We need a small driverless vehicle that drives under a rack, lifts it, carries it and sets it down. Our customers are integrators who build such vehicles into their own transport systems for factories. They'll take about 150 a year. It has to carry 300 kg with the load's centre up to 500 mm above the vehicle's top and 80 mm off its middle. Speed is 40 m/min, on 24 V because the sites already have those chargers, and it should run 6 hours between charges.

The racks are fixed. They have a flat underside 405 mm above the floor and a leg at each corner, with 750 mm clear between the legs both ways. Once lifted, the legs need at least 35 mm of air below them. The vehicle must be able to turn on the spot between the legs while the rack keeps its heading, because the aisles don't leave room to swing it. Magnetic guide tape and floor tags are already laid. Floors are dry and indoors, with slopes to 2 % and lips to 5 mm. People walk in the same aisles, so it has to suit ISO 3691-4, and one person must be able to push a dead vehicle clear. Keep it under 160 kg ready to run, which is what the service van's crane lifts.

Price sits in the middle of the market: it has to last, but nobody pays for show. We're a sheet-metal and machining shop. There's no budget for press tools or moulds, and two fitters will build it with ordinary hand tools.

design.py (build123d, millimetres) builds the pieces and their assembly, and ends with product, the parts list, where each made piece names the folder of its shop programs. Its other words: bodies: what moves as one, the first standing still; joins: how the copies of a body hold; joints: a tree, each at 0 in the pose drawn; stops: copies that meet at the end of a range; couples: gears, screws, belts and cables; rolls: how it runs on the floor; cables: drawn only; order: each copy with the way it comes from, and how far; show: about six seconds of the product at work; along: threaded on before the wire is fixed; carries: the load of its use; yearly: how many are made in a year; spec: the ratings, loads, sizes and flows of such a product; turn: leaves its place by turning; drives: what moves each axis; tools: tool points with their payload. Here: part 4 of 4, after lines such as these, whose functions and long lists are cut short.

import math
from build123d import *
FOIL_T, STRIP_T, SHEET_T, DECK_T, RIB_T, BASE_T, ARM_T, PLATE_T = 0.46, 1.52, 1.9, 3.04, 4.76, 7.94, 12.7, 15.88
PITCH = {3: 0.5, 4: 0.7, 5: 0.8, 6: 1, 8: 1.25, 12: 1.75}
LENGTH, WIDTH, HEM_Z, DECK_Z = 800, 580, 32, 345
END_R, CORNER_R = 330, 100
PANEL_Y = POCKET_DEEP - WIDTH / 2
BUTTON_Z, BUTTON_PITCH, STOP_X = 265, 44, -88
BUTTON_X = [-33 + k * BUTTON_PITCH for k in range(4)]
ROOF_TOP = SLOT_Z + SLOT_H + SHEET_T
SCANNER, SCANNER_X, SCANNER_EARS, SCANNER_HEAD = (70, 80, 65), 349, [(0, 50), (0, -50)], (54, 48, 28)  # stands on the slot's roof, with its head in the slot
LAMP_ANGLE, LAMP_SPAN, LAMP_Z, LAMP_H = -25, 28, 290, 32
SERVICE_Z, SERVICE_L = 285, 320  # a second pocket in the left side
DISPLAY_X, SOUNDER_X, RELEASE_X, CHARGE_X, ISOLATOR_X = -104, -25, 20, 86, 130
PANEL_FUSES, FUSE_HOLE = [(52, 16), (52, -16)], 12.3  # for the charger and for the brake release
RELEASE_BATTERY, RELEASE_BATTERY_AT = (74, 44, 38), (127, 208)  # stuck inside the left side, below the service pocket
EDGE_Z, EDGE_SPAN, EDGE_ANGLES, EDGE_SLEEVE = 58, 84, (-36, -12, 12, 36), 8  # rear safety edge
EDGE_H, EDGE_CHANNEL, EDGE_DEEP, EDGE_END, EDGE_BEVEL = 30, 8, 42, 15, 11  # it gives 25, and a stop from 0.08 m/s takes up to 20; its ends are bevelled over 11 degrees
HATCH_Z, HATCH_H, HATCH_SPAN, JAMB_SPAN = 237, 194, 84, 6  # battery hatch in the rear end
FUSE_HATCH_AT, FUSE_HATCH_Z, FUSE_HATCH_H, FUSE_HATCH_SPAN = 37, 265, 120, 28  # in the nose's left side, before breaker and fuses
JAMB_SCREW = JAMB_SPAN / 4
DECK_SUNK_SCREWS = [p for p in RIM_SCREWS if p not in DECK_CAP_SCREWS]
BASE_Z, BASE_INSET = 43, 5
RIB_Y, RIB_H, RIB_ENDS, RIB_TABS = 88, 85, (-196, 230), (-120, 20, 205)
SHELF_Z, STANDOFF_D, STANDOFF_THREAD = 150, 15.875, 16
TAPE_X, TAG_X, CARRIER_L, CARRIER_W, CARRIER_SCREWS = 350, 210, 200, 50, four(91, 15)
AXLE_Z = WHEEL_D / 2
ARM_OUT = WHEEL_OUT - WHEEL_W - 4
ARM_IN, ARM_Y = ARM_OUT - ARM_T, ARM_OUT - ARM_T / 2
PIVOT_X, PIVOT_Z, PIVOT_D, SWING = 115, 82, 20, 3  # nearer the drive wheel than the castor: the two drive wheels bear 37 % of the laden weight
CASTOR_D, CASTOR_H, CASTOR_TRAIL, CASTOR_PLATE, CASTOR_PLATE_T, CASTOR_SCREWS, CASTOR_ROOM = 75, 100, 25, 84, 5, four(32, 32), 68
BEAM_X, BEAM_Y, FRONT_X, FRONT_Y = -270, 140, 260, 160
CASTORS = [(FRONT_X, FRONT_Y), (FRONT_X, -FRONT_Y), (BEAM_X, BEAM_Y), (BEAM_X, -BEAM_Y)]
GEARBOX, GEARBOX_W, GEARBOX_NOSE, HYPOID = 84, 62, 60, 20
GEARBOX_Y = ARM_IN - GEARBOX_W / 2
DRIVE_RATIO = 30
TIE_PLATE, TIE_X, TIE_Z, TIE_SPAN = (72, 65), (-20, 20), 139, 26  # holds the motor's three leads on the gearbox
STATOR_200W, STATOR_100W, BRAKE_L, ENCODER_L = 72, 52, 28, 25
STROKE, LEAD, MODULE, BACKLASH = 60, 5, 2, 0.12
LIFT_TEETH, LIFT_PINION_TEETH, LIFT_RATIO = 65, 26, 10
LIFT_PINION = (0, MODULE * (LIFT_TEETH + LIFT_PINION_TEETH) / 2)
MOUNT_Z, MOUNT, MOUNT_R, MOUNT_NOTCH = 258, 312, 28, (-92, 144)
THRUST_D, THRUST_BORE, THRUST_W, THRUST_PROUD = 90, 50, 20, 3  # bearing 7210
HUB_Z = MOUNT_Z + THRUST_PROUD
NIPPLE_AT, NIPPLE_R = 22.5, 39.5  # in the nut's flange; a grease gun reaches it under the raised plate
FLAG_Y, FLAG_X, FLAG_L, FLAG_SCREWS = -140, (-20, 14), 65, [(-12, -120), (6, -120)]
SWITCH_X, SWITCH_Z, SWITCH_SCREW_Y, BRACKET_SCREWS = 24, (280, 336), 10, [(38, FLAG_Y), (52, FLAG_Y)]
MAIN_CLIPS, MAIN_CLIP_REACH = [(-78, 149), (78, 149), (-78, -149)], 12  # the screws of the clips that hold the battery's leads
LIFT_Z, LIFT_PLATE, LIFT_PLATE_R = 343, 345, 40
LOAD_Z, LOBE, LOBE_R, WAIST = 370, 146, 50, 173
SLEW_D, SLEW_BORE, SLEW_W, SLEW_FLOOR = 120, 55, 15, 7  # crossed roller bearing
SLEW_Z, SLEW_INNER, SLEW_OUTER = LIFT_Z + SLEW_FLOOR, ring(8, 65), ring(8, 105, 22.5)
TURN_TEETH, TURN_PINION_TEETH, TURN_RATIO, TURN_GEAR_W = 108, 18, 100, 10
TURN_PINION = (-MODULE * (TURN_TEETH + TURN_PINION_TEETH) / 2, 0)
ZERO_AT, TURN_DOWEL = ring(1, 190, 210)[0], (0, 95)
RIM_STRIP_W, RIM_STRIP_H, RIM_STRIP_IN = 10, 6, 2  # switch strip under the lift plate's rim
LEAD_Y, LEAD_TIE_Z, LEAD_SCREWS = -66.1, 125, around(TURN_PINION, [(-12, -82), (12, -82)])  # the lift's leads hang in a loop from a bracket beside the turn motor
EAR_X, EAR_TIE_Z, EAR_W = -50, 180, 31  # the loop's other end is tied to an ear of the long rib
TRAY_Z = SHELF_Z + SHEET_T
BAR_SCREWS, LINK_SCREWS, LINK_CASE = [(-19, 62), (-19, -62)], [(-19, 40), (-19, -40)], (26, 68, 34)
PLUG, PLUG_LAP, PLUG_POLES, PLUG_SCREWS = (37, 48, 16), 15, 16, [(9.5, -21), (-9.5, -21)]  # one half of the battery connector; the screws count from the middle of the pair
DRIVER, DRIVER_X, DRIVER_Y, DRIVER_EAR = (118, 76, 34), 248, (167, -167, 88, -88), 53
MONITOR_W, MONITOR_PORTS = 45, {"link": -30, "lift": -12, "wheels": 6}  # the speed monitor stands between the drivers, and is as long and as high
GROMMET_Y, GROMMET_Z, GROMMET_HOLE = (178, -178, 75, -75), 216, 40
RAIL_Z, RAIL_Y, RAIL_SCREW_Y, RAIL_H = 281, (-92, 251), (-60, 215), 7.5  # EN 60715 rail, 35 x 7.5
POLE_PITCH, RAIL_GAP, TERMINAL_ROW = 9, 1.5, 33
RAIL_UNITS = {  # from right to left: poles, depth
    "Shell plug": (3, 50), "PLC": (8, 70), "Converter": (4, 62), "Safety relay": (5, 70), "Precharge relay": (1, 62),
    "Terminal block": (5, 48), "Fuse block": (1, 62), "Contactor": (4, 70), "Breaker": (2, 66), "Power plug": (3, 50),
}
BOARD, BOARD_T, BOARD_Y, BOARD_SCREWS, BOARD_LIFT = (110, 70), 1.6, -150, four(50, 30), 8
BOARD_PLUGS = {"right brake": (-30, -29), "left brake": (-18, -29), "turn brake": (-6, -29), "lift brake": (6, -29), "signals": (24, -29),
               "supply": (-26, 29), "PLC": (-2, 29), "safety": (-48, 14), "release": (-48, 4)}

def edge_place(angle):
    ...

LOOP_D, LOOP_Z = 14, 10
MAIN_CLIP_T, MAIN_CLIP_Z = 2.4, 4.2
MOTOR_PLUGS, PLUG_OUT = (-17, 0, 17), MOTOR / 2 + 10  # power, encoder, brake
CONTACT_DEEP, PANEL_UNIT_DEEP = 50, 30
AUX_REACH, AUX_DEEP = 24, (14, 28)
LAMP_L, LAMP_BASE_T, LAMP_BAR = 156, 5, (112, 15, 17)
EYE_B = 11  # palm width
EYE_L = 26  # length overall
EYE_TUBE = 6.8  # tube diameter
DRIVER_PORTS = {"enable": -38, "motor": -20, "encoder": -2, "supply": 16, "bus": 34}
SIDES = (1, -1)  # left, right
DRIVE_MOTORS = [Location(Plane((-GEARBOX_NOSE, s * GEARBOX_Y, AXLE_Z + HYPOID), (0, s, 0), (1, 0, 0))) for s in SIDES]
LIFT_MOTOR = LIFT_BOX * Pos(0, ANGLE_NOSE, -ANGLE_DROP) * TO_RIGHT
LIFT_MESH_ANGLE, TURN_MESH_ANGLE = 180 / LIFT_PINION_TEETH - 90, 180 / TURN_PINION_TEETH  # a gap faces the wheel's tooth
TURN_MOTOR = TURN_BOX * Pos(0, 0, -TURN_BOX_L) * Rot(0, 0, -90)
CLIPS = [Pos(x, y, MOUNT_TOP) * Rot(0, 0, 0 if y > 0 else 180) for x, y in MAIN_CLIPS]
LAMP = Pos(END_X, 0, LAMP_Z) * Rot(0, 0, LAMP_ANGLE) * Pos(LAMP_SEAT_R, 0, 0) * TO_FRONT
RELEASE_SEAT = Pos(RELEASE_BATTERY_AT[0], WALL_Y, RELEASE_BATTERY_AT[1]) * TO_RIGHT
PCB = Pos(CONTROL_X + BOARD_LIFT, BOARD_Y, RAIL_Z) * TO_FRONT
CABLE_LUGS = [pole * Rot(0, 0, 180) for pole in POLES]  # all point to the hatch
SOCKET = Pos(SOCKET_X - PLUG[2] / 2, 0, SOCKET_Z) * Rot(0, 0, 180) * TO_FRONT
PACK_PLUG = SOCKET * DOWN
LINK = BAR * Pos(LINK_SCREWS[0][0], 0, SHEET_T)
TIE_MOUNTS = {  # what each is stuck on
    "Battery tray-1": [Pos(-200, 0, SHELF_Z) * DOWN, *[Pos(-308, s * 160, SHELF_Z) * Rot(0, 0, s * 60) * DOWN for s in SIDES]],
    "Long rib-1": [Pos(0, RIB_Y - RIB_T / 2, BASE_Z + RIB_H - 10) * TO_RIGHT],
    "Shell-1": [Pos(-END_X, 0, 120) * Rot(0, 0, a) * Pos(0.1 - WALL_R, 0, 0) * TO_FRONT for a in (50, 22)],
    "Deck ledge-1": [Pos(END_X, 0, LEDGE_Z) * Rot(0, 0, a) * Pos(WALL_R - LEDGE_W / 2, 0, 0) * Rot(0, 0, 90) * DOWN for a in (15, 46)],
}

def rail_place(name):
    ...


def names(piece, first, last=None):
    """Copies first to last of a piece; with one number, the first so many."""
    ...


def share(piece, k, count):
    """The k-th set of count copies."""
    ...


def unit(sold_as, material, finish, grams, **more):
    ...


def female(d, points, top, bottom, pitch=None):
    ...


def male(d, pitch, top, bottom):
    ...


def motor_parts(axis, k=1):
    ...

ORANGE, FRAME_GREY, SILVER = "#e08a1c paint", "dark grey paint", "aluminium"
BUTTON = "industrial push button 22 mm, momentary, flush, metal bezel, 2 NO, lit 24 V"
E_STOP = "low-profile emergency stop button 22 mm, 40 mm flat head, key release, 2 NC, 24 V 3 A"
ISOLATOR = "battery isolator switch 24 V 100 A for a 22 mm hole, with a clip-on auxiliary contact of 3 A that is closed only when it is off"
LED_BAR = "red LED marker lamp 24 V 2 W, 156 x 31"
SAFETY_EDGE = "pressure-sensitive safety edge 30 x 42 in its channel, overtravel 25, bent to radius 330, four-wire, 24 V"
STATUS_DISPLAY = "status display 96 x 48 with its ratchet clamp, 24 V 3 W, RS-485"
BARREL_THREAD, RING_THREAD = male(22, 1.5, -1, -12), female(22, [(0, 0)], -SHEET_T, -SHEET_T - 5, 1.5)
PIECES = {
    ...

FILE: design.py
    "Safety relay": unit("configurable safety relay, PL e, 24 V 4 W: ten two-channel inputs for contacts, OSSDs and four-wire edges, a safe link to a speed monitor, eight safe outputs, two relay contacts, rail clip", "pa66", "yellow plastic", 300),
    "Precharge relay": unit("relay 24 V with a precharge resistor of 22 ohm, rail clip", "pa66", "grey plastic", 45),
    "Terminal block": unit("two-pole distribution block 24 V 80 A with four 20 A blade fuses, rail clip", "pa66", "grey plastic", 110),
    "Contactor": unit("DC contactor 63 A with mirror contact, coil 24 V 4 W, rail clip", "pa66", "grey plastic", 380),
    "Breaker": unit("DC circuit breaker 50 A, rail clip", "pa66", "white plastic", 120),
    "Fuse block": unit("holder with a blade fuse 7.5 A 32 V, rail clip", "pa66", "grey plastic", 25),
    "Grommet": unit("rubber grommet for a 40 mm hole, 40 x 32, 2 mm panel", "rubber", "black rubber", 7, flexible=True),
    "Lamp base": unit(LED_BAR, "abs", "black plastic", 30),
    "Lamp lens": unit(LED_BAR, "pc", "#7a0c14 plastic", 35),
    "Button barrel": unit(BUTTON, "pa66", "black plastic", 10, threads=BARREL_THREAD),
    "Button bezel": unit(BUTTON, "zinc", "chrome", 9),
    **{f"{colour} cap": unit(BUTTON, "pc", f"{shade} plastic", 2.5) for colour, shade in (("Green", "#0c9a3c"), ("Red", "#9a1026"), ("Yellow", "#d09a10"), ("White", "#cfe0e6"), ("Blue", "#1c50b4"))},
    "Button contacts": unit(BUTTON, "pa66", "grey plastic", 30),
    "Button nut": unit(BUTTON, "pa66", "grey plastic", 3, threads=RING_THREAD),
    "Stop barrel": unit(E_STOP, "pa6", "black plastic", 14, threads=BARREL_THREAD),
    "Stop head": unit(E_STOP, "pa6", "#dc2018 plastic", 14),
    "Stop lock": unit(E_STOP, "zinc", "chrome", 12),
    "Stop contacts": unit(E_STOP, "pa6", "grey plastic", 28),
    "Stop nut": unit(E_STOP, "pa6", "grey plastic", 4, threads=RING_THREAD),
    "Sounder": unit("music sounder 24 V 3 W for a 22 mm hole", "abs", "black plastic", 40, threads=BARREL_THREAD),
    "Charge socket": unit("keyed charge socket 24 V 15 A with pilot contacts, for a 22 mm hole", "pa66", "black plastic", 35, threads=BARREL_THREAD),
    "Isolator": unit(ISOLATOR, "pa66", "red plastic", 90, threads=BARREL_THREAD),
    "Isolator contact": unit(ISOLATOR, "pa66", "grey plastic", 10),
    "Panel nut": unit("panel ring nut M22 x 1.5", "pa66", "grey plastic", 3, threads=RING_THREAD),
    **{name: unit(f"panel fuse holder for a 12 mm hole, with a fuse 6.3 x 32, {amps} A 32 V", "pa66", "black plastic", 12, threads=male(12, 1, -1, -12)) for name, amps in (("Charge fuse", 20), ("Release fuse", 2))},
    "Fuse nut": unit("panel nut M12 x 1", "pa66", "black plastic", 1, threads=female(12, [(0, 0)], -SHEET_T, -SHEET_T - 4, 1)),
    "Release battery": unit("eight CR123A lithium cells in series, 24 V 1.4 Ah, in a self-adhesive holder with a lid", "abs", "black plastic", 180),
    "Display": unit(STATUS_DISPLAY, "abs", "black plastic", 120),
    "Display clamp": unit(STATUS_DISPLAY, "abs", "black plastic", 8),
    "Rim strip": unit("pressure-sensitive switch strip 10 x 6, self-adhesive, made up as a frame, four-wire, 24 V", "rubber", "black rubber", 80),
    "Edge channel": unit(SAFETY_EDGE, "aluminium", SILVER, 180, threads=[
        {"male": False, "d": 4, "pitch": PITCH[4], "from": list(Vector(END_R, 0, 0).rotate(Axis.Z, a + EDGE_SPAN / 2)), "to": list(Vector(END_R + 7.5, 0, 0).rotate(Axis.Z, a + EDGE_SPAN / 2))} for a in EDGE_ANGLES]),
    "Edge rubber": unit(SAFETY_EDGE, "rubber", "black rubber", 280),
}

SIDE_NAMES = {1: "left", 2: "right"}
CASTOR_NAMES = {1: "front left", 2: "front right", 3: "rear left", 4: "rear right"}
CARRIED_BY = {1: "left rocker", 2: "right rocker", 3: "beam", 4: "beam"}
X, Y, Z, BACK, BELOW = [1, 0, 0], [0, 1, 0], [0, 0, 1], [-1, 0, 0], [0, 0, -1]


def pivot_parts(k):
    return [f"Pivot boss-{k}", *share("Pivot bush", k, 2)]


def castor_parts(k):
    return [f"Castor pad-{k}", f"Castor plate-{k}", *share("Castor screw", k, 4)]


BODIES = {"frame": ["Base plate-1"], "beam": ["Castor beam-1", *pivot_parts(3), *castor_parts(3), *castor_parts(4)]}
# Beam and rockers follow the floor: on a level one they stand still, and each swings only as far as a bump or a dip lets its wheels go.
JOINTS = [{"name": "beam", "type": "hinge", "on": "frame", "moves": "beam", "at": [BEAM_X, 0, PIVOT_Z], "axis": X, "range": [-SWING, SWING], "holds_by": "load"}]
STOPS = [{"joint": "beam", "at": -SWING, "between": ["Castor beam-1", "Buffer-5"]}, {"joint": "beam", "at": SWING, "between": ["Castor beam-1", "Buffer-6"]}]
COUPLES, DRIVES = [], []
for k, side in SIDE_NAMES.items():
    s = SIDES[k - 1]
    BODIES[f"{side} rocker"] = [f"Rocker arm-{k}", f"Castor arm-{k}", *pivot_parts(k), *castor_parts(k), f"Axle housing-{k}", *share("Axle bearing outer ring", k, 2), f"Housing spacer-{k}", f"Housing circlip-{k}", *share("Housing screw", k, 4),
                                *[f"Drive {part}-{k}" for part in ("gearbox", "stator", "brake", "encoder")], f"Wheel guard-{k}", *share("Guard screw", k, 2),
                                f"Cable plate-{k}", *share("Cable plate screw", k, 2), *share("Cable tie", k, 2)]
    BODIES[f"{side} wheel"] = [f"Axle-{k}", *share("Axle bearing inner ring", k, 2), f"Axle spacer-{k}", f"Axle key-{k}", f"Axle circlip-{k}", f"Drive output-{k}", f"Wheel centre-{k}", f"Tyre-{k}", *share("Wheel screw", k, 6)]
    BODIES[f"{side} rotor"] = [f"Drive rotor-{k}"]
    JOINTS += [
        {"name": f"{side} rocker", "type": "hinge", "on": "frame", "moves": f"{side} rocker", "at": [PIVOT_X, s * ARM_Y, PIVOT_Z], "axis": Y, "range": [-SWING, SWING], "holds_by": "load"},
        {"name": f"{side} wheel", "type": "hinge", "on": f"{side} rocker", "moves": f"{side} wheel", "at": [0, s * ARM_OUT, AXLE_Z], "axis": Y},
        {"name": f"{side} rotor", "type": "hinge", "on": f"{side} rocker", "moves": f"{side} rotor", "at": [-GEARBOX_NOSE, s * GEARBOX_Y, AXLE_Z + HYPOID], "axis": X},
    ]
    STOPS += [{"joint": f"{side} rocker", "at": way * SWING, "between": [f"Rocker arm-{k}", f"Buffer-{2 * k - (way > 0)}"]} for way in SIDES]
    COUPLES.append({"follows": f"{side} rotor", "drive": f"{side} wheel", "ratio": DRIVE_RATIO, "between": [f"Drive rotor-{k}", f"Drive output-{k}"], "unit": True})
    DRIVES.append({"joint": f"{side} wheel", "by": [f"Drive stator-{k}", f"Drive rotor-{k}"], "rated": 16, "peak": 40, "speed": 510, "brake": True})  # 0.64 N m x 30 x 0.85; 85 rpm is 40 m/min
for k, castor in CASTOR_NAMES.items():
    x, y = CASTORS[k - 1]
    BODIES[f"{castor} fork"], BODIES[f"{castor} roller"] = [f"Castor fork-{k}"], [f"Castor wheel-{k}"]
    JOINTS += [
        {"name": f"{castor} swivel", "type": "hinge", "on": CARRIED_BY[k], "moves": f"{castor} fork", "at": [x, y, CASTOR_H - 12], "axis": Z},
        {"name": f"{castor} roller", "type": "hinge", "on": f"{castor} fork", "moves": f"{castor} roller", "at": [x - CASTOR_TRAIL, y, CASTOR_D / 2], "axis": Y},
    ]
BODIES |= {
    "lift": ["Lift plate-1", "Ball screw-1", "Screw key-1", "Cone seat-1", "Ball washer-1", "Screw flange-1", *names("End washer", 5), *names("End screw", 5), *names("Guide shaft", 4), *names("Shaft holder", 4), *names("Holder screw", 4),
             *names("Holder rim screw", 16), "Flag-1", "Lead bracket-1", "Cable tie-5", *names("Bracket screw", 3, 6), "Zero sensor-1", "Sensor nut-1", "Turn gearbox-1", "Turn stator-1", "Turn brake-1", "Turn encoder-1", *names("Gearbox screw", 5, 8), "Slewing outer ring-1", *names("Slewing screw", 8),
             "Rim strip-1", "Turn guard-1", *names("Turn guard screw", 4)],
    "lift gear": ["Lift gear-1", *names("Lift bearing inner ring", 2), "Lock washer-1", "Round nut-1", "Ball nut-1", "Grease nipple-1", *names("Nut screw", 6)],
    "lift pinion": ["Lift pinion-1", "Lift output-1", "Pinion set screw-1"],
    "lift rotor": ["Lift rotor-1"],
    "turntable": ["Load plate-1", "Turn gear-1", "Gear dowel-1", "Slewing inner ring-1", *names("Load plate screw", 8)],
    "turn pinion": ["Turn pinion-1", "Turn output-1", "Pinion set screw-2"],
    "turn rotor": ["Turn rotor-1"],
}
JOINTS += [
    {"name": "lift", "type": "slide", "on": "frame", "moves": "lift", "at": [0, 0, LIFT_Z], "axis": Z, "range": [0, STROKE]},
    {"name": "lift gear", "type": "hinge", "on": "frame", "moves": "lift gear", "at": [0, 0, HUB_Z - THRUST_W], "axis": Z},
    {"name": "lift pinion", "type": "hinge", "on": "frame", "moves": "lift pinion", "at": [*LIFT_PINION, MOUNT_Z], "axis": Z},
    {"name": "lift rotor", "type": "hinge", "on": "frame", "moves": "lift rotor", "at": list(LIFT_MOTOR.position), "axis": Y},
    {"name": "turn", "type": "hinge", "on": "lift", "moves": "turntable", "at": [0, 0, SLEW_Z + SLEW_W / 2], "axis": Z},
    {"name": "turn pinion", "type": "hinge", "on": "lift", "moves": "turn pinion", "at": [*TURN_PINION, LIFT_Z], "axis": Z},
    {"name": "turn rotor", "type": "hinge", "on": "lift", "moves": "turn rotor", "at": list(TURN_MOTOR.position), "axis": Z},
]
STOPS += [{"joint": "lift", "at": 0, "between": ["Shaft holder-1", "Guide bush-1"]}, {"joint": "lift", "at": STROKE, "between": ["End washer-1", "Guide bush-1"]}]
COUPLES += [
    {"follows": "lift gear", "drive": "lift", "ratio": -360 / LEAD, "between": ["Ball nut-1", "Ball screw-1"], "unit": True},
    {"follows": "lift pinion", "drive": "lift gear", "ratio": -LIFT_TEETH / LIFT_PINION_TEETH, "between": ["Lift pinion-1", "Lift gear-1"]},
    {"follows": "lift rotor", "drive": "lift pinion", "ratio": LIFT_RATIO, "between": ["Lift rotor-1", "Lift output-1"], "unit": True},
    {"follows": "turn pinion", "drive": "turn", "ratio": -TURN_TEETH / TURN_PINION_TEETH, "between": ["Turn pinion-1", "Turn gear-1"]},
    {"follows": "turn rotor", "drive": "turn pinion", "ratio": TURN_RATIO, "between": ["Turn rotor-1", "Turn output-1"], "unit": True},
]
DRIVES += [
    {"joint": "lift", "by": ["Lift stator-1", "Lift rotor-1"], "rated": 8000, "peak": 12000, "speed": 10, "brake": True},  # 25:1 and a lead of 5 give 15 kN; the driver's current limit holds it to this
    {"joint": "turn", "by": ["Turn stator-1", "Turn rotor-1"], "rated": 60, "peak": 120, "speed": 30, "brake": True},  # 600:1, held to what the gearbox bears
]

JOINS = [
    # MIG fillets on frame, rockers and beam; TIG stitches inside the shell
    *[[rib, "Base plate-1", "weld"] for rib in ("Long rib-1", "Long rib-2", "Front rib-1", "Cross rib-1", "Rear rib-1")],
    *[[f"Long rib-{k}", rib, "weld"] for k in (1, 2) for rib in ("Front rib-1", "Cross rib-1", "Rear rib-1")],
    *[[f"Pivot boss-{k}", arm, "weld"] for k, arm in enumerate(("Rocker arm-1", "Rocker arm-2", "Castor beam-1"), 1)],
    *[[f"Castor pad-{k}", arm, "weld"] for k, arm in enumerate(("Castor arm-1", "Castor arm-2", "Castor beam-1", "Castor beam-1"), 1)],  # a fillet on each side
    *[[f"Castor arm-{k}", f"Rocker arm-{k}", "weld"] for k in (1, 2)],
    *[[piece, "Shell-1", "weld"] for piece in ("Deck ledge-1", "Pocket wall-1", "Service wall-1", "Lamp bracket-1", "Slot back-1", "Slot shelf-1", "Slot roof-1", *names("Shell lug", 4), *names("Hatch jamb", 2), *names("Fuse jamb", 2))],
    ["Pocket back-1", "Pocket wall-1", "weld"], ["Service back-1", "Service wall-1", "weld"],
    *[[shelf, "Slot back-1", "weld"] for shelf in ("Slot shelf-1", "Slot roof-1")],
    *[[dowel, "Base plate-1", "press"] for dowel in names("Seat dowel", 6)],
    ["Gear dowel-1", "Turn gear-1", "press"],
    *[[bush, f"Pivot boss-{k}", "press"] for k in (1, 2, 3) for bush in share("Pivot bush", k, 2)],
    *[[race, f"Axle-{k}", "press"] for k in (1, 2) for race in share("Axle bearing inner ring", k, 2)],
    *[[nut, "Control plate-1", "press"] for nut in names("Control nut", 12) + names("Board standoff", 4)],
    *[[nut, "Slot roof-1", "press"] for nut in names("Scanner nut", 2)],
    *[[nut, host, "press"] for k, host in enumerate(("Battery tray-1", "Battery bar-1"), 1) for nut in share("Bar nut", k, 2)],
    *[[nut, "Battery tray-1", "press"] for nut in names("Socket nut", 2)],
    *[[f"Pole boot-{k}", f"Battery-{(k + 1) // 2}", "clamp"] for k in range(1, 5)],
    *[[nut, "Deck insert-1", "press"] for nut in names("Insert nut", 12)],
    *[[nut, "Switch bracket-1", "press"] for nut in names("Switch nut", 4)],
    *[[nut, "Lamp bracket-1", "press"] for nut in names("Lamp nut", 2)],
    *[[label, "Pocket back-1", "glue"] for label in names("Label", 4)],
    ["Rim strip-1", "Lift plate-1", "glue"],
    ["Release battery-1", "Shell-1", "glue"],
    *[[f"Tie mount-{k}", host, "glue"] for k, host in enumerate((host for host, places in TIE_MOUNTS.items() for _ in places), 1)],
    *[[f"Battery strap-{k}", held, "tie"] for k in (1, 2) for held in (f"Battery-{k}", "Battery tray-1")],
    *[[tie, f"Cable plate-{k}", "tie"] for k in (1, 2) for tie in share("Cable tie", k, 2)],
    ["Cable tie-5", "Lead bracket-1", "tie"], ["Rib tie-1", "Long rib-2", "tie"],
    *[[f"Pin circlip-{k}", f"Pivot pin-{k}", "snap"] for k in (1, 2, 3)],
    *[[f"Axle circlip-{k}", f"Axle-{k}", "snap"] for k in (1, 2)],
    *[[f"{name}-1", "Rail-1", "snap"] for name in RAIL_UNITS],
]


def put(pieces, way=None, travel=40):
    pieces = [pieces] if isinstance(pieces, str) else list(pieces)
    return {"put": pieces, "from": list(way), "travel": travel} if way else {"put": pieces}


def group(name, steps, way, travel):
    return [{"group": name, "steps": steps}, put(f"@{name}", way, travel)]


def castor_steps(k):
    return [put([f"Castor plate-{k}", f"Castor fork-{k}", f"Castor wheel-{k}"], BELOW), put(share("Castor screw", k, 4), BELOW, 100)]


def pin_steps(k, out):
    return [put(f"Pivot pin-{k}", out, 80), put(f"Pin circlip-{k}", [-v for v in out], 10), put(f"Pin set screw-{k}", Z)]


def rocker_steps(k):
    out = [0, SIDES[k - 1], 0]
    inward = [-v for v in out]
    bearing = lambda n: put([f"Axle bearing outer ring-{n}", f"Axle bearing inner ring-{n}"], out, 50)
    return group(f"{SIDE_NAMES[k]} rocker", [
        put(f"Rocker arm-{k}"), put(f"Pivot boss-{k}", inward), put(f"Castor arm-{k}", inward), put(f"Castor pad-{k}", BELOW), put(f"Pivot bush-{2 * k - 1}", out), put(f"Pivot bush-{2 * k}", inward),
        *group(f"{SIDE_NAMES[k]} axle", [put(f"Axle housing-{k}"), bearing(2 * k - 1), put([f"Axle spacer-{k}", f"Housing spacer-{k}"], out, 50), bearing(2 * k), put(f"Housing circlip-{k}", out, 15), put(f"Axle-{k}", out, 120),
                                        put(f"Axle circlip-{k}", inward, 70), put(f"Axle key-{k}", X, 15)], out, 100),
        put(motor_parts("Drive", k), inward, 80), put(share("Housing screw", k, 4), out, 70),
        put(f"Cable plate-{k}", inward), put(share("Cable plate screw", k, 2), inward), {"put": share("Cable tie", k, 2), "in_place": "tied"},
        put([f"Wheel centre-{k}", f"Tyre-{k}"], out, 60), put(share("Wheel screw", k, 6), out), put(f"Wheel guard-{k}", Z, 60), put(share("Guard screw", k, 2), Z), *castor_steps(k),
    ], Z, 140) + pin_steps(k, out)


def panel_steps(front, nut, contacts, side=-1):
    return [put(front, [0, side, 0], 50), put(nut, [0, -side, 0]), put(contacts, [0, -side, 0])]


def cover_steps(cover, middle, span, screws):
    """A cover that faces so many degrees from the nose, and its two rows of screws."""
    facing = lambda angle: Vector(X).rotate(Axis.Z, angle)
    return [put(cover, facing(middle)), *[put(row, facing(middle + s * (span / 2 - JAMB_SCREW))) for row, s in zip(screws, SIDES)]]


LAMP_OUT, LAMP_IN = (list(Vector(way).rotate(Axis.Z, LAMP_ANGLE)) for way in (X, BACK))
# Every screw that turns or shakes (wheel, end, housing, castor, nut, holder, slewing, load plate and set screws) goes in with medium threadlocker.
ORDER = [
    put("Base plate-1"), put(["Front rib-1", "Cross rib-1", "Rear rib-1"], Z), put(names("Long rib", 2), Z, 90),
    put(names("Seat dowel", 6), Z), put(names("Pivot seat", 3), Z), put(names("Seat screw", 12), BELOW, 25), put(names("Buffer", 6), Z),
    *rocker_steps(1), *rocker_steps(2),
    *group("beam", [put("Castor beam-1"), put("Pivot boss-3", X), put(names("Castor pad", 3, 4), BELOW), put("Pivot bush-5", BACK), put("Pivot bush-6", X), *castor_steps(3), *castor_steps(4)], Z, 140), *pin_steps(3, BACK),
    {"put": ["Sensor carrier-3"], "path": [[0, 0, 2], [70, 0, 0], [0, 0, 100]]}, put("Tag reader-1", BELOW), put(share("Sensor screw", 3, 2), Z),
    *[step for k in (1, 2) for step in group(f"floor sensor {k}", [put(f"Sensor carrier-{k}"), put(f"Tape sensor-{k}", BELOW), put(share("Sensor screw", k, 2), Z)], Z, 60)],
    put(names("Carrier screw", 12), Z), put(names("Standoff", 8), Z), put(names("Standoff screw", 8), BELOW, 25), {"put": ["Tie mount-4"], "path": [[0, -10, 0], [0, 0, 80]]},
    *group("lift", [
        # The hub is built in the open, where a hook spanner sets the nut and a punch bends the washer's tab; the pillar goes over it afterwards.
        put("Mounting plate-1"), put(motor_parts("Lift"), BELOW, 60), put(names("Gearbox screw", 4), Z), put("Lift gear-1", Z, 90),
        *[put([f"Lift bearing outer ring-{k}", f"Lift bearing inner ring-{k}"], BELOW, 70) for k in (2, 1)], put("Lock washer-1", BELOW), put("Round nut-1", BELOW),
        put("Pillar-1", BELOW, 70), put(names("Pillar screw", 6), Z, 70), put(names("Guide post", 4), BELOW),
        *[step for k in range(1, 5) for step in group(f"guide {k}", [put(f"Guide shaft-{k}"), put(f"End washer-{k}", BELOW), put(f"End screw-{k}", BELOW), put(f"Guide bush-{k}", Z, 150)], Z, 160)],
        put(names("Bush screw", 16), Z, 80), put(names("Shaft holder", 4), Z, 60),
        put("Lift pinion-1", Z, 50), put("Pinion set screw-1", Vector(BACK).rotate(Axis.Z, LIFT_MESH_ANGLE), 20),
        put("Gear hood-1", Z, 50), put(names("Hood screw", 4), Z), put(names("Main clip", 3), Z), put(names("Clip screw", 3), Z),
        put(["Ball nut-1", "Ball screw-1"], Z, 120), put(names("Nut screw", 6), Z), put("Grease nipple-1", Vector(Y).rotate(Axis.Z, NIPPLE_AT), 20),
        put("Cone seat-1", Z), put("Ball washer-1", Z), put("Screw key-1", X, 15), put("Screw flange-1", Z), put("End washer-5", Z), put("End screw-5", Z),
        *group("limit switches", [put("Switch bracket-1"), put(names("Switch nut", 4), X), put(names("Limit switch", 2), BACK), put(names("Switch screw", 4), BACK)], Z, 40), put(names("Bracket screw", 2), Z, 80),
    ], Z, 160),
    put(names("Pillar foot screw", 6) + names("Post screw", 8), BELOW, 28),
    *group("tray", [put("Battery tray-1"), put(names("Bar nut", 2) + names("Tie mount", 3), BELOW), put(names("Socket nut", 2), X), put("Battery socket-1", BACK), put(names("Socket screw", 2), BACK)], Z, 220),
    put(names("Shelf screw", 5, 8), Z), put("Battery mat-1", Z),
    *group("controls", [
        put("Control plate-1"), put(names("Control nut", 10), BELOW), put(names("Control nut", 11, 12) + names("Board standoff", 4), BACK), put(names("Grommet", 4), X),
        put([*names("Motor driver", 4), "Speed monitor-1"], Z), put(names("Control screw", 10), Z), put("Rail-1", X), put(names("Rail screw", 2), X),
    ], Z, 220),
    put(names("Shelf screw", 4), Z, 30), put([f"{name}-1" for name in RAIL_UNITS], X), put("Interface board-1", X), put(names("Board screw", 4), X),
    *group("lift plate", [
        put("Lift plate-1"), *group("turn drive", [put(motor_parts("Turn")), put("Turn pinion-1", Z), put("Pinion set screw-2", Vector(BACK).rotate(Axis.Z, TURN_MESH_ANGLE))], BELOW, 50),
        put(names("Gearbox screw", 5, 8), Z), put(["Flag-1", "Lead bracket-1", "Rim strip-1"], BELOW), put(names("Bracket screw", 3, 6), BELOW, 80), put("Zero sensor-1", BELOW), put("Sensor nut-1", BELOW),
    ], Z, 260),
    {"put": ["Cable tie-5", "Rib tie-1"], "in_place": "tied"},
    put(names("Holder screw", 4) + names("Holder rim screw", 16), Z, 50), put(["Slewing outer ring-1", "Slewing inner ring-1"], Z), put(names("Slewing screw", 8), Z),
    *group("turn gear", [put("Turn gear-1"), put("Gear dowel-1", Z)], Z, 40), put("Turn guard-1", Z), put(names("Turn guard screw", 4), Z),
    *group("shell", [
        put("Shell-1"), put("Slot shelf-1", BACK), *group("slot roof", [put("Slot roof-1"), put(names("Scanner nut", 2), BELOW)], Z, 180), put("Slot back-1", BACK),
        put("Pocket wall-1", Y), put("Pocket back-1", Y), put("Service wall-1", [0, -1, 0]), put("Service back-1", [0, -1, 0]),
        *group("lamp bracket", [put("Lamp bracket-1"), put(names("Lamp nut", 2), LAMP_IN)], LAMP_IN, 40), put(names("Hatch jamb", 2), X), put(names("Fuse jamb", 2), BACK), put("Deck ledge-1", Z), put(names("Shell lug", 4), BELOW),
        {"put": ["Scanner-1"], "path": [[0, 0, 35], [-120, 0, 0], [0, 0, 170]]}, put(names("Scanner screw", 2), Z),
        *[step for k, cap in enumerate(("Green", "Red", "Yellow", "White"), 1) for step in panel_steps([f"Button barrel-{k}", f"Button bezel-{k}", f"{cap} cap-1"], f"Button nut-{k}", f"Button contacts-{k}")],
        *panel_steps(["Stop barrel-1", "Stop head-1", "Stop lock-1"], "Stop nut-1", "Stop contacts-1"), put(names("Label", 4), [0, -1, 0]),
        put(["Lamp base-1", "Lamp lens-1"], LAMP_OUT), put(names("Lamp screw", 2), LAMP_OUT),
        put(["Sounder-1", "Charge socket-1", "Isolator-1", "Display-1", "Charge fuse-1", "Release fuse-1"], Y), put([*names("Panel nut", 3), *names("Fuse nut", 2), "Display clamp-1"], [0, -1, 0]), put("Isolator contact-1", [0, -1, 0]), put("Release battery-1", [0, -1, 0]),
        *panel_steps(["Button barrel-5", "Button bezel-5", "Blue cap-1"], "Button nut-5", "Button contacts-5", 1),
        put(["Edge channel-1", "Edge rubber-1"], BACK), *[put(f"Edge screw-{k}", Vector(1, 0, 0).rotate(Axis.Z, a)) for k, a in enumerate(EDGE_ANGLES, 1)],
        {"put": names("Tie mount", 5, 6), "path": [[40, 40, 0], [0, 0, -200]]}, {"put": names("Tie mount", 7, 8), "path": [[0, 0, -5], [-60, -40, 0], [0, 0, 80]]},
    ], Z, 360),
    put(names("Shell screw", 4), Z, 320),
    # The batteries get their leads on the bench, slide in through the hatch, and are plugged in last.
    *[step for k in (1, 2) for step in group(f"battery {k}", [put(f"Battery-{k}"), *[put(share(piece, k, 2), Z) for piece in ("Cable lug", "Pole washer", "Pole spring washer", "Pole screw", "Pole boot")]], BACK, 260)],
    {"put": names("Battery strap", 2), "in_place": "tied"},
    *group("battery bar", [put("Battery bar-1"), put(names("Bar nut", 3, 4), BELOW), put("Link fuse-1", Z), put(names("Bar screw", 3, 4), Z)], BACK, 80), put(names("Bar screw", 2), Z),
    {"put": ["Battery plug-1"], "path": [[0, 0, 20], [-60, 0, 0]]},
    *cover_steps("Battery cover-1", 180, HATCH_SPAN, [share("Cover screw", k, 3) for k in (1, 2)]),
    *cover_steps("Fuse cover-1", FUSE_HATCH_AT, FUSE_HATCH_SPAN, [share("Cover screw", k, 2) for k in (4, 5)]),
    *group("deck", [put("Deck insert-1"), put(names("Insert nut", 12), BELOW), put("Deck-1", Z), put(names("Deck screw", 12), Z)], Z, 40),
    put(names("Deck screw", 13, 18) + names("Rim screw", len(DECK_SUNK_SCREWS)), Z),
    put("Load plate-1", Z), put(names("Load plate screw", 8), Z),
]


# Wiring

BEND_DIAMETERS, SHORT_BEND = 3.7, 3.1
MAIN_D, SUPPLY_D, MOTOR_D, ENCODER_D, SIGNAL_D, THIN_D = 6, 7, 6, 5, 4, 3
RED, BLACK, GREY, GREEN, SERVO = "red plastic", "black plastic", "grey plastic", "green plastic", "orange plastic"
MOTOR_LEADS = ((MOTOR_D, SERVO), (ENCODER_D, GREEN), (SIGNAL_D, BLACK))  # power, encoder, brake


def lay(body, d, corners, bend=BEND_DIAMETERS):
    """A run that is tied down on one body: straights between the corners, joined by arcs."""
    corners = [Vector(c) for c in corners]
    points = [(corners[0], corners[1] - corners[0])]
    for before, corner, after in zip(corners, corners[1:], corners[2:]):
        a, b = (corner - before).normalized(), (after - corner).normalized()
        half = math.radians(a.get_angle(b)) / 2
        radius = bend * d
        middle = corner + (b - a).normalized() * radius * (1 / math.cos(half) - 1)
        points += [(corner - a * radius * math.tan(half), a), *[(middle, a + b)] * (half > 0.4), (corner + b * radius * math.tan(half), b)]
    return marks(body, [*points, (corners[-1], corners[-1] - corners[-2])])


def marks(body, points):
    return [[body, [round(v, 2) for v in p], [round(v, 4) for v in way.normalized()]] for p, way in points]


def cable(d, finish, fixed, moving=(), body=None, bend=BEND_DIAMETERS):
    """A cable on the frame; one that starts on a moving body hangs free between its two runs."""
    return {"d": d, "finish": finish, "through": (lay(body, d, moving) if body else []) + lay("frame", d, fixed, bend)}


def lift_cable(d, finish, offset, start, level, end):
    """A lead from the lift: down through the bracket's tie, round a U that rolls through the stroke, up through the rib's tie, and forward at this level."""
    down, up = Vector(TURN_PINION[0] + offset, LOOP_Y[0], U_Z), Vector(EAR_X - offset, LOOP_Y[1], U_Z)
    half = (up - down) / 2
    loop = [(down + half - half.rotate(Axis((0, 0, 0), Vector(Z).cross(half)), -a), half.rotate(Axis((0, 0, 0), Vector(Z).cross(half)), 90 - a)) for a in (45, 90, 135, 180)]
    moving = lay("lift", d, [*start, moved(down, z=LEAD_TIE_Z + 10), down]) + marks("lift", loop)
    return {"d": d, "finish": finish, "through": moving + lay("frame", d, [moved(up, z=EAR_TIE_Z - 3), moved(up, z=level), *end])}


def moved(point, x=None, y=None, z=None):
    return tuple(old if new is None else new for old, new in zip(point, (x, y, z)))


def terminal(name, pole, row):
    """Rows -1 and 1 are the lower and upper terminals in front; TOP and UNDER are the entries above and below."""
    poles, deep = RAIL_UNITS[name]
    spot = (22 * row, 30) if row in (TOP, UNDER) else (TERMINAL_ROW * row, RAIL_H + deep - 20)
    return tuple((rail_place(name) * Pos((pole - (poles - 1) / 2) * POLE_PITCH, *spot)).position)


def behind(x, z=0, deep=PANEL_UNIT_DEEP):
    """A terminal at the back of a unit in the service pocket."""
    return x, -PANEL_Y - deep, SERVICE_Z + z


def socket(driver, port, y=None):
    return moved((DRIVER_X + DRIVER_PORTS[port], DRIVER_Y[driver], TRAY_Z + DRIVER[2]), y=y)


def monitor_port(port, y):
    return DRIVER_X + MONITOR_PORTS[port], y, TRAY_Z + DRIVER[2]


def board_plug(name):
    return tuple((PCB * Pos(*BOARD_PLUGS[name], BOARD_T)).position)

def motor_plug(place, stator, lead):
    return tuple((place * Pos(PLUG_OUT, MOTOR_PLUGS[lead], -stator - BRAKE_L - ENCODER_L / 2)).position)


def into(end, **corner):
    return [moved(end, **corner), end]


def link(a, b, **plane):
    return [a, moved(a, **plane), *into(b, **plane)]


def clipped(k, way, reach=16):
    """Two corners on either side of a main clip."""
    return [moved(middle := tuple((CLIPS[k] * Pos(0, MAIN_CLIP_REACH, MAIN_CLIP_Z)).position), x=middle[0] + s * way * reach) for s in (-1, 1)]


def over(a, b, x):
    return [moved(a, x=x), moved(a, x=x, z=OVER_Z), *into(moved(b, x=x), z=OVER_Z)]


def tied(host, k, way, y=0, z=0, reach=18):
    """Two corners on either side of a tie mount, off the middle of its loop by y and z."""
    return [tuple((TIE_MOUNTS[host][k] * Pos(s * way * reach, y, LOOP_Z + z)).position) for s in (-1, 1)]


def motor_end(driver, lead, y, z, brake, lane):
    """From a grommet to the motor's driver; the brake's pair goes on to the board."""
    if lead < 2:
        return into(socket(driver, ("motor", "encoder")[lead], y), z=z)
    across = [(lane, y - 30, UNDER_RAIL_Z), (lane, -80, UNDER_RAIL_Z)] if y > 0 else []
    return [(lane, y, z), *across, *into(board_plug(brake), x=lane)]


OVER_Z, UNDER_RAIL_Z, MONITOR_Z, TIED_Y, LEAD_STEP = 336.3, 231, 199, ARM_IN - GEARBOX_W + 3.1, 6.5
LOOP_Y, U_Z = (LEAD_Y + 3.1, RIB_T / 2 - RIB_Y + 3.1), 112
LEFT, RIGHT, LIFTING, TURNING = range(4)
TOP, UNDER = 2, -2
PLUS, LEFT_LINK, RIGHT_LINK, MINUS = (tuple((lug * Pos(EYE_L - EYE_B / 2, 0, EYE_TUBE / 2)).position) for lug in CABLE_LUGS)
BUTTON_BACK = PANEL_Y + CONTACT_DEEP
CONTACTS = [(x, BUTTON_BACK, BUTTON_Z + 13) for x in (*BUTTON_X[::-1], STOP_X)]
FUSE_X, FUSE_Z = PANEL_FUSES[0]
CELLS_PLUS, CELLS_MINUS = (tuple((RELEASE_SEAT * Pos(x, 14, RELEASE_BATTERY[2])).position) for x in (-29, -23))


def plug_pole(half, s):
    return moved((half * Pos(0, PLUG_LAP / 2 - PLUG[1], 0)).position, y=s * PLUG_POLES / 2)


def pack_lead(lug, s):
    """From an outer pole to the batteries' own plug, within their width: it comes out of the hatch with them."""
    end = plug_pole(PACK_PLUG, s)
    return [lug, moved(lug, x=-342), moved(lug, x=-348, y=s * 115), *into(end, z=250)]


def socket_lead(s):
    """From the socket, under the tray and up beside it."""
    start = plug_pole(SOCKET, s)
    return [start, moved(start, z=76), moved(start, x=-329, z=76), (-329, s * 20, SHELF_Z - LOOP_Z), (-329, s * 110, SHELF_Z - LOOP_Z), *tied("Battery tray-1", 1 + (s < 0), 1, reach=14),
            (-270, s * 215, SHELF_Z - LOOP_Z), (-230, s * 215, 150), (-145, s * 205, 265)]


CABLES = [
    # batteries, isolator, breaker and contactor
    *[cable(MAIN_D, RED, [lug, moved(lug, x=LINK.position.X), moved(lug, x=LINK.position.X, z=LINK.position.Z + LINK_CASE[2])]) for lug in (LEFT_LINK, RIGHT_LINK)],
    cable(MAIN_D, RED, pack_lead(PLUS, 1)),
    cable(MAIN_D, BLACK, pack_lead(MINUS, -1)),
    cable(MAIN_D, RED, [*socket_lead(1), clipped(0, 1)[0], clipped(1, 1)[1], (150, 185, GROMMET_Z), (248, 185, GROMMET_Z), *into(terminal("Power plug", 0, -1), x=248)]),
    cable(MAIN_D, BLACK, [*socket_lead(-1), *clipped(2, 1), (10, -186, 250), (120, -186, GROMMET_Z), (307, -186, GROMMET_Z), *into(terminal("Terminal block", 3, -1), x=307)]),
    *[cable(MAIN_D, RED, [*into(behind(x, -3), y=215)[::-1], (x, 215, z), *into(terminal("Power plug", pole, UNDER), z=z)]) for x, pole, z in ((ISOLATOR_X - 4.5, 0, 200), (ISOLATOR_X + 4.5, 2, 212))],
    cable(MAIN_D, RED, link(terminal("Power plug", 2, 1), terminal("Breaker", 0, 1), x=256), bend=SHORT_BEND),
    cable(MAIN_D, RED, link(terminal("Breaker", 0, -1), terminal("Contactor", 0, -1), x=258), bend=SHORT_BEND),
    cable(MAIN_D, RED, link(terminal("Contactor", 3, 1), terminal("Terminal block", 4, 1), x=262)),
    cable(5, RED, link(terminal("Breaker", 1, -1), terminal("Fuse block", 0, -1), x=268)),
    # charger and brake release
    cable(SIGNAL_D, RED, link(behind(CHARGE_X, 4.5), behind(FUSE_X + 2.5, FUSE_Z + 1.5), y=224)),
    cable(SIGNAL_D, RED, link(behind(FUSE_X - 2.5, FUSE_Z + 1.5), behind(ISOLATOR_X, 5.5), y=216)),
    cable(THIN_D, RED, [CELLS_PLUS, moved(CELLS_PLUS, y=212), moved(CELLS_PLUS, y=212, z=SERVICE_Z + 2.5 - FUSE_Z), *into(behind(FUSE_X, 2.5 - FUSE_Z), y=212)]),
    cable(THIN_D, BLACK, [CELLS_MINUS, moved(CELLS_MINUS, y=218), moved(CELLS_MINUS, y=218, z=SERVICE_Z - 5.5), *into(behind(CHARGE_X - 4, -5.5), y=218)], bend=SHORT_BEND),
    cable(THIN_D, RED, link(behind(FUSE_X, -FUSE_Z - 2.5), behind(ISOLATOR_X - 16, -6, AUX_DEEP[1]), y=207)),
    cable(THIN_D, RED, link(behind(ISOLATOR_X - 21, -1, AUX_DEEP[1]), behind(RELEASE_X + 5, -13, CONTACT_DEEP), y=196)),
    cable(SIGNAL_D, BLACK, [*into(behind(CHARGE_X, -4.5), y=224)[::-1], (CHARGE_X, 224, 193), *into(terminal("Power plug", 1, UNDER), z=193)]),
    cable(SIGNAL_D, BLACK, link(terminal("Power plug", 1, -1), terminal("Terminal block", 3, 1), x=277)),
    # drivers: supply, bus and safe torque off
    *[cable(SUPPLY_D, BLACK, [terminal("Terminal block", pole, -1), moved(terminal("Terminal block", pole, -1), x=socket(driver, "supply")[0]), socket(driver, "supply", y)]) for pole, driver, y in ((0, LIFTING, 106), (4, LEFT, 150))],
    *[cable(SUPPLY_D, BLACK, [terminal("Terminal block", pole, -1), moved(terminal("Terminal block", pole, -1), x=x), (x, DRIVER_Y[driver] + 30, RAIL_Z - TERMINAL_ROW), *into(socket(driver, "supply", DRIVER_Y[driver] - 10), z=220)])
      for pole, driver, x in ((1, TURNING, 290), (2, RIGHT, 299))],
    *[cable(THIN_D, GREY, [terminal("PLC", pole, -1), moved(terminal("PLC", pole, -1), x=DRIVER_X + DRIVER_PORTS["bus"]), *into(socket(driver, "bus", s * 70), z=205)]) for pole, driver, s in ((3, TURNING, -1), (4, LIFTING, 1))],
    cable(THIN_D, GREY, [start := terminal("Safety relay", 4, UNDER), socket(LIFTING, "enable", start[1])]),
    cable(THIN_D, GREY, link(terminal("Safety relay", 0, UNDER), socket(TURNING, "enable", -70), z=198)),
    *[cable(THIN_D, GREY, link(socket(inner, port, s * 106), socket(outer, port, s * 149), z=200)) for port in ("bus", "enable") for inner, outer, s in ((TURNING, RIGHT, -1), (LIFTING, LEFT, 1))],
    # speed monitor: the encoders of both wheels and of the lift, and its link to the safety relay
    *[cable(SIGNAL_D, GREEN, [*into(socket(driver, "encoder", s * 149), z=MONITOR_Z)[::-1], moved(monitor_port("wheels", s * 110), z=MONITOR_Z), *into(monitor_port("wheels", s * 10), z=MONITOR_Z)], bend=SHORT_BEND)
      for driver, s in zip((LEFT, RIGHT), SIDES)],
    cable(SIGNAL_D, GREEN, link(socket(LIFTING, "encoder", 70), monitor_port("lift", 10), z=MONITOR_Z), bend=SHORT_BEND),
    cable(SIGNAL_D, GREY, [*into(terminal("Safety relay", 2, UNDER), z=MONITOR_Z)[::-1], moved(monitor_port("link", 48), z=MONITOR_Z), *into(monitor_port("link", 10), z=MONITOR_Z)], bend=SHORT_BEND),
    # logic rail and safety circuit
    *[cable(THIN_D, finish, over(terminal(*a, TOP), terminal(*b, TOP), x)) for finish, a, b, x in (
        (RED, ("Fuse block", 0), ("Converter", 2), 188), (BLACK, ("Terminal block", 2), ("Converter", 3), 193), (GREY, ("Safety relay", 4), ("Contactor", 1), 198), (GREY, ("Safety relay", 0), ("Shell plug", 1), 198),
        (GREY, ("Safety relay", 1), ("PLC", 7), 203), (GREY, ("Safety relay", 2), ("Precharge relay", 0), 208), (RED, ("Fuse block", 0), ("Precharge relay", 0), 203),
        (GREY, ("Safety relay", 3), ("Shell plug", 2), 213))],
    cable(THIN_D, RED, link(terminal("Precharge relay", 0, 1), terminal("Terminal block", 2, 1), x=246)),
    cable(THIN_D, GREY, link(terminal("Converter", 0, 1), terminal("PLC", 5, 1), x=254)),
    cable(THIN_D, GREY, link(terminal("Converter", 2, 1), terminal("Safety relay", 1, 1), x=254)),
    cable(SIGNAL_D, GREY, link(terminal("Converter", 1, 1), board_plug("supply"), x=274)),
    cable(SIGNAL_D, GREY, link(terminal("Safety relay", 2, 1), board_plug("safety"), x=282)),
    cable(SIGNAL_D, GREY, link(terminal("PLC", 4, 1), board_plug("PLC"), x=266)),
    cable(SIGNAL_D, GREY, link(terminal("PLC", 3, 1), terminal("Shell plug", 2, 1), x=257)),
    cable(SIGNAL_D, GREY, link(terminal("Shell plug", 1, 1), board_plug("release"), x=248)),
    cable(SIGNAL_D, GREY, link(terminal("Shell plug", 0, 1), board_plug("signals"), x=238)),
    # shell: scanner; buttons, stop and safety edge on one side; lamp, charge pilot, brake release, sounder and display on the other
    cable(ENCODER_D, GREY, [(SCANNER_X, -25, ROOF_TOP + SCANNER[2]), (SCANNER_X, -25, 272), (275, -55, 272), *into(terminal("Shell plug", 2, -1), x=245)]),
    cable(SIGNAL_D, GREY, [terminal("Shell plug", 0, -1), moved(terminal("Shell plug", 0, -1), x=233), (233, -214, 244), (160, -214, 244), *into((BUTTON_X[3] + 5, BUTTON_BACK, BUTTON_Z - 13), y=-200)]),
    *[cable(SIGNAL_D, GREY, link(moved(a, x=a[0] - 5), moved(b, x=b[0] + 5), y=BUTTON_BACK + 16)) for a, b in zip(CONTACTS, CONTACTS[1:])],
    cable(SIGNAL_D, GREY, [(STOP_X - 5, -228, BUTTON_Z - 19), (STOP_X - 5, -228, 205), (-150, -242, 175), (-225, -250, 150), *tied("Shell-1", 0, 1, reach=12), (-328, -182, 120), *tied("Shell-1", 1, 1, reach=12), (-372, -50, 90),
                           *[(edge_place(0) * Pos(0, 0, z)).position for z in (26, 4)]]),
    cable(SIGNAL_D, GREY, [terminal("Shell plug", 1, -1), moved(terminal("Shell plug", 1, -1), x=244), *[(LAMP * Pos(-3, 0, z)).position for z in (-50, -LAMP_BASE_T)]]),
    cable(SIGNAL_D, GREY, [*[(LAMP * Pos(3, 0, z)).position for z in (-LAMP_BASE_T, -32)], *tied("Deck ledge-1", 0, 1), (325, 165, 327), *tied("Deck ledge-1", 1, 1, reach=12), (235, 257, 327), (178, 257, 327), (135, 205, 322),
                           *into(behind(CHARGE_X + 4.5), y=205)]),
    cable(SIGNAL_D, GREY, link(behind(CHARGE_X - 4.5), behind(RELEASE_X + 5, 13, CONTACT_DEEP), y=204)),
    cable(SIGNAL_D, GREY, link(behind(RELEASE_X - 5, 13, CONTACT_DEEP), behind(SOUNDER_X + 4), y=204)),
    cable(SIGNAL_D, GREY, link(behind(SOUNDER_X - 4), behind(DISPLAY_X + 30), y=222)),
]
for k, (x, way) in enumerate((  # floor sensors
        (TAG_X, [(TAG_X, 0, 126), (162, 0, 126), (162, 68, 150), (162, 68, 209)]),
        (TAPE_X, [(TAPE_X, 0, 88), (300, 0, 88), (250, 0, 135), (156, 0, 135), (156, 68, 160), (156, 68, 215)]),
        (-TAPE_X, [(-TAPE_X, 0, SHELF_Z - 6), (-150, 0, SHELF_Z - 6), (-60, 75, 122), *tied("Long rib-1", 0, 1), (120, 68, 139), (120, 68, 221)]))):
    lane = 266 - 5 * k
    CABLES.append(cable(SIGNAL_D, GREY, [(x, 0, BASE_Z + 10), *way, moved(way[-1], x=242 - 8 * k), (lane, 40 + 6 * k, way[-1][2]), *into(terminal("PLC", 5 + k, -1), x=lane)]))
for k, z in enumerate(SWITCH_Z):  # limit switches, then the zero sensor and the rim strip
    x, y = SWITCH_X - 2, -72 + 6 * k
    start = [(x, FLAG_Y - 11, z - 3.5), (x, FLAG_Y - 11, z - 16), (x, -172, z - 40)] if k else [(x, FLAG_Y - 13.5, z), (x, -167, z)]
    CABLES.append(cable(THIN_D, GREY, [*start, (x, -167 - 5 * k, 246 - 6 * k), (75, -90 + 4 * k, 246 - 6 * k), (130, y, 226), (155, y, 219), (260 + 5 * k, y, 219), *into(terminal("PLC", k, -1), x=260 + 5 * k)]))
CABLES.append(lift_cable(THIN_D, GREY, 8.6, [(*ZERO_AT, LIFT_Z + PLATE_T - 32), (*ZERO_AT, 312), (-101, LOOP_Y[0], 290), (-101, LOOP_Y[0], 160)], 227,
                         [(270, LOOP_Y[1], 227), *into(terminal("PLC", 2, -1), x=270)]))
RIM_STRIP_END = (RIM_STRIP_IN + RIM_STRIP_W - LIFT_PLATE / 2, -58, LIFT_Z - RIM_STRIP_H / 2)
CABLES.append(lift_cable(THIN_D, GREY, -10, [RIM_STRIP_END, moved(RIM_STRIP_END, x=-149), (-150, LOOP_Y[0], 155)], 194,
                         [(60, LOOP_Y[1], 194), (140, -72, 204), (274, -72, 204), (274, 30, 204), *into(terminal("Safety relay", 0, -1), x=274)]))
for lead, (d, finish) in enumerate(MOTOR_LEADS):  # the four motors; free loops take up the rockers' swing and the lift's stroke
    step = LEAD_STEP * (lead - 1)
    z = GROMMET_Z + step
    for driver, side in enumerate(SIDE_NAMES.values()):
        s = SIDES[driver]
        plug = motor_plug(DRIVE_MOTORS[driver], STATOR_200W, 1 + s * (lead - 1))
        CABLES.append(cable(d, finish, [(130 - step, s * 174, z - 36), (133 - step, s * 174, z), *motor_end(driver, lead, s * 174, z, f"{side} brake", 209 + 6 * s)],
                            [plug, moved(plug, y=s * 253), (-125, s * 253, TIE_Z + step), (-85, s * TIED_Y, TIE_Z + step), (TIE_X[1] + 4, s * TIED_Y, TIE_Z + step)], f"{side} rocker"))
    plug = motor_plug(LIFT_MOTOR, STATOR_200W, lead)
    CABLES.append(cable(d, finish, [plug, moved(plug, x=75), (75, 81, z), *motor_end(LIFTING, lead, 81, z, "lift brake", 203)]))
    plug = motor_plug(TURN_MOTOR, STATOR_100W, lead)
    CABLES.append(lift_cable(d, finish, (-5.4, 0.2, 4.8)[lead], [plug, moved(plug, y=LOOP_Y[0])], z, motor_end(TURNING, lead, LOOP_Y[1], z, "turn brake", 209)))

product = {
    "name": "Jacking lift transport AGV, 300 kg",
    "yearly": 150,
    "pieces": PIECES,
    "bodies": BODIES,
    "joins": JOINS,
    "joints": JOINTS,
    "stops": STOPS,
    "couples": COUPLES,
    "drives": DRIVES,
    # Rated load: 300 kg with its centre up to 500 over the plate and 80 off the axis, on a floor with slopes to 2 % and lips to 5. The drivers start at 0.4 m/s2, stop and corner at 0.3; the brakes alone give 0.4 to 0.5.
    "tools": [{"on": "Load plate-1", "at": [0, 0, LOAD_Z + PLATE_T], "payload_kg": 300}],
    "carries": [{"on": ["Load plate-1"], "newtons": 2940}],
    "rolls": {"along": X, "wheels": [[f"{side} wheel", f"Tyre-{k}"] for k, side in SIDE_NAMES.items()] + [[f"{castor} roller", f"Castor wheel-{k}"] for k, castor in CASTOR_NAMES.items()]},
    # Battery rail, 24 V 50 A: two 12 V blocks in series through the 60 A link fuse; battery plug behind the hatch, power plug, isolator, breaker. Power plug and shell plug part the shell from the frame.
    # The charger feeds in on the battery's side of the isolator, 15 A through the 20 A charge fuse; the socket's pilot keeps the drives off while it is plugged in.
    # Drive rail, 24 V 50 A: contactor, terminal block with a 20 A fuse each, four drivers of 15 A, and 30 A for a second. The precharge relay fills their capacitors before the contactor closes.
    # Logic rail, 24 V 4 A: a 7.5 A fuse, then the converter, which feeds PLC, safety relay, speed monitor, interface board and, through their plugs, the sensors and the display.
    # Left, right, lift and turn motor: power (orange) and encoder (green) go to Motor driver-1 to -4, which the PLC commands over its first RS-485 port.
    # The encoders of both wheels and of the lift go on (green) to the speed monitor, which tells the safety relay speed, direction and height without the PLC.
    # The four brakes (black), the lamp and the sounder hang on the interface board's six outputs; a brake without current holds.
    # Brake rail, 24 V 1.2 A: from the board's safety plug through both contacts of the safety relay, in series, and back; zener clamps drop the brakes fast.
    # Safety relay, each input on two channels of its own: stop button, scanner, rear edge and charge pilot by the shell plug, and the rim strip.
    # On one channel each it reads the contactor's mirror contact, the board's release line, and the second contacts of the yellow (reset), white (retreat) and blue (release) buttons.
    # Its outputs: safe torque off of the wheel drivers, safe torque off of the lift and turn drivers, precharge relay, contactor, four that choose the scanner's field (a cable of their own to the shell plug), and the brake rail.
    # Stop button and scanner: lift and turntable stop, and the wheels ramp down at 0.3 m/s2. Torque and brake rail are cut at standstill, or as soon as the monitor finds a wheel 0.05 m/s over the ramp; the stop button drops the contactor too.
    # From full speed and laden the stop takes 0.81 m with 0.1 s of response; if the PLC or the bus hangs, 0.8 m, and 1.3 m down a slope of 2 %.
    # The scanner's field follows the measured speed and height. Over 0.3 m/s it reaches 1.5 m beyond the nose, and from 0.1 to 0.3 m/s 0.4 m.
    # With the plate down these fields are 640 wide, and pass between a rack's legs; with it raised they are 1000 wide, and notched round the two front legs.
    # Standing and up to 0.1 m/s the field is 640 wide and ends 480 from the lift's axis: legs beyond 500 turn past it, and a rack is set down 0.1 m from a wall. The sounder plays meanwhile.
    # A wheel that runs backward is held to 0.08 m/s by the monitor. The vehicle leaves a rack nose first, after turning on the spot, and reverses only to correct its place or to back off from a lip.
    # Rear edge and rim strip: torque and brake rail are cut at once, and stay cut until the sensor is free and the yellow button has been pressed and let go.
    # Meanwhile only the white button, held by hand, lets the vehicle creep forward or the plate rise; the monitor cuts again after 2 mm backward or 0.5 mm downward.
    # Brake release, held by hand: eight lithium cells of its own, 2 A release fuse, the isolator's auxiliary contact, blue button, shell plug, the board's release plug. It frees the two wheel brakes alone, and only with the isolator off.
    # While the board has its supply, its relay K1 cuts that line off from the brakes; a stuck blue button or a voltage on the line keeps the safety relay from starting, or trips it.
    # Two tape sensors and tag reader: one grey cable each to the PLC's second RS-485 port; the display joins it through the shell plug.
    # PLC inputs, 10 of 16: four push buttons, two limit switches, zero sensor, the scanner's warning field and two signals of the safety relay.
    "cables": CABLES,
    "order": ORDER,
    "show": [
        {"move": {"roll": 300}, "seconds": 1.5},
        {"move": {"lift": STROKE}, "seconds": 1.5},
        {"move": {"turn": 90}, "seconds": 1.5},
        {"move": {"roll": 600}, "seconds": 1.5},
        {"move": {"lift": 0}, "seconds": 1.5},
    ],
    "spec": {"grams": 130000, "size": [LENGTH + EDGE_DEEP, WIDTH + 6, 386], "volts": 24, "run_hours": 6},
}
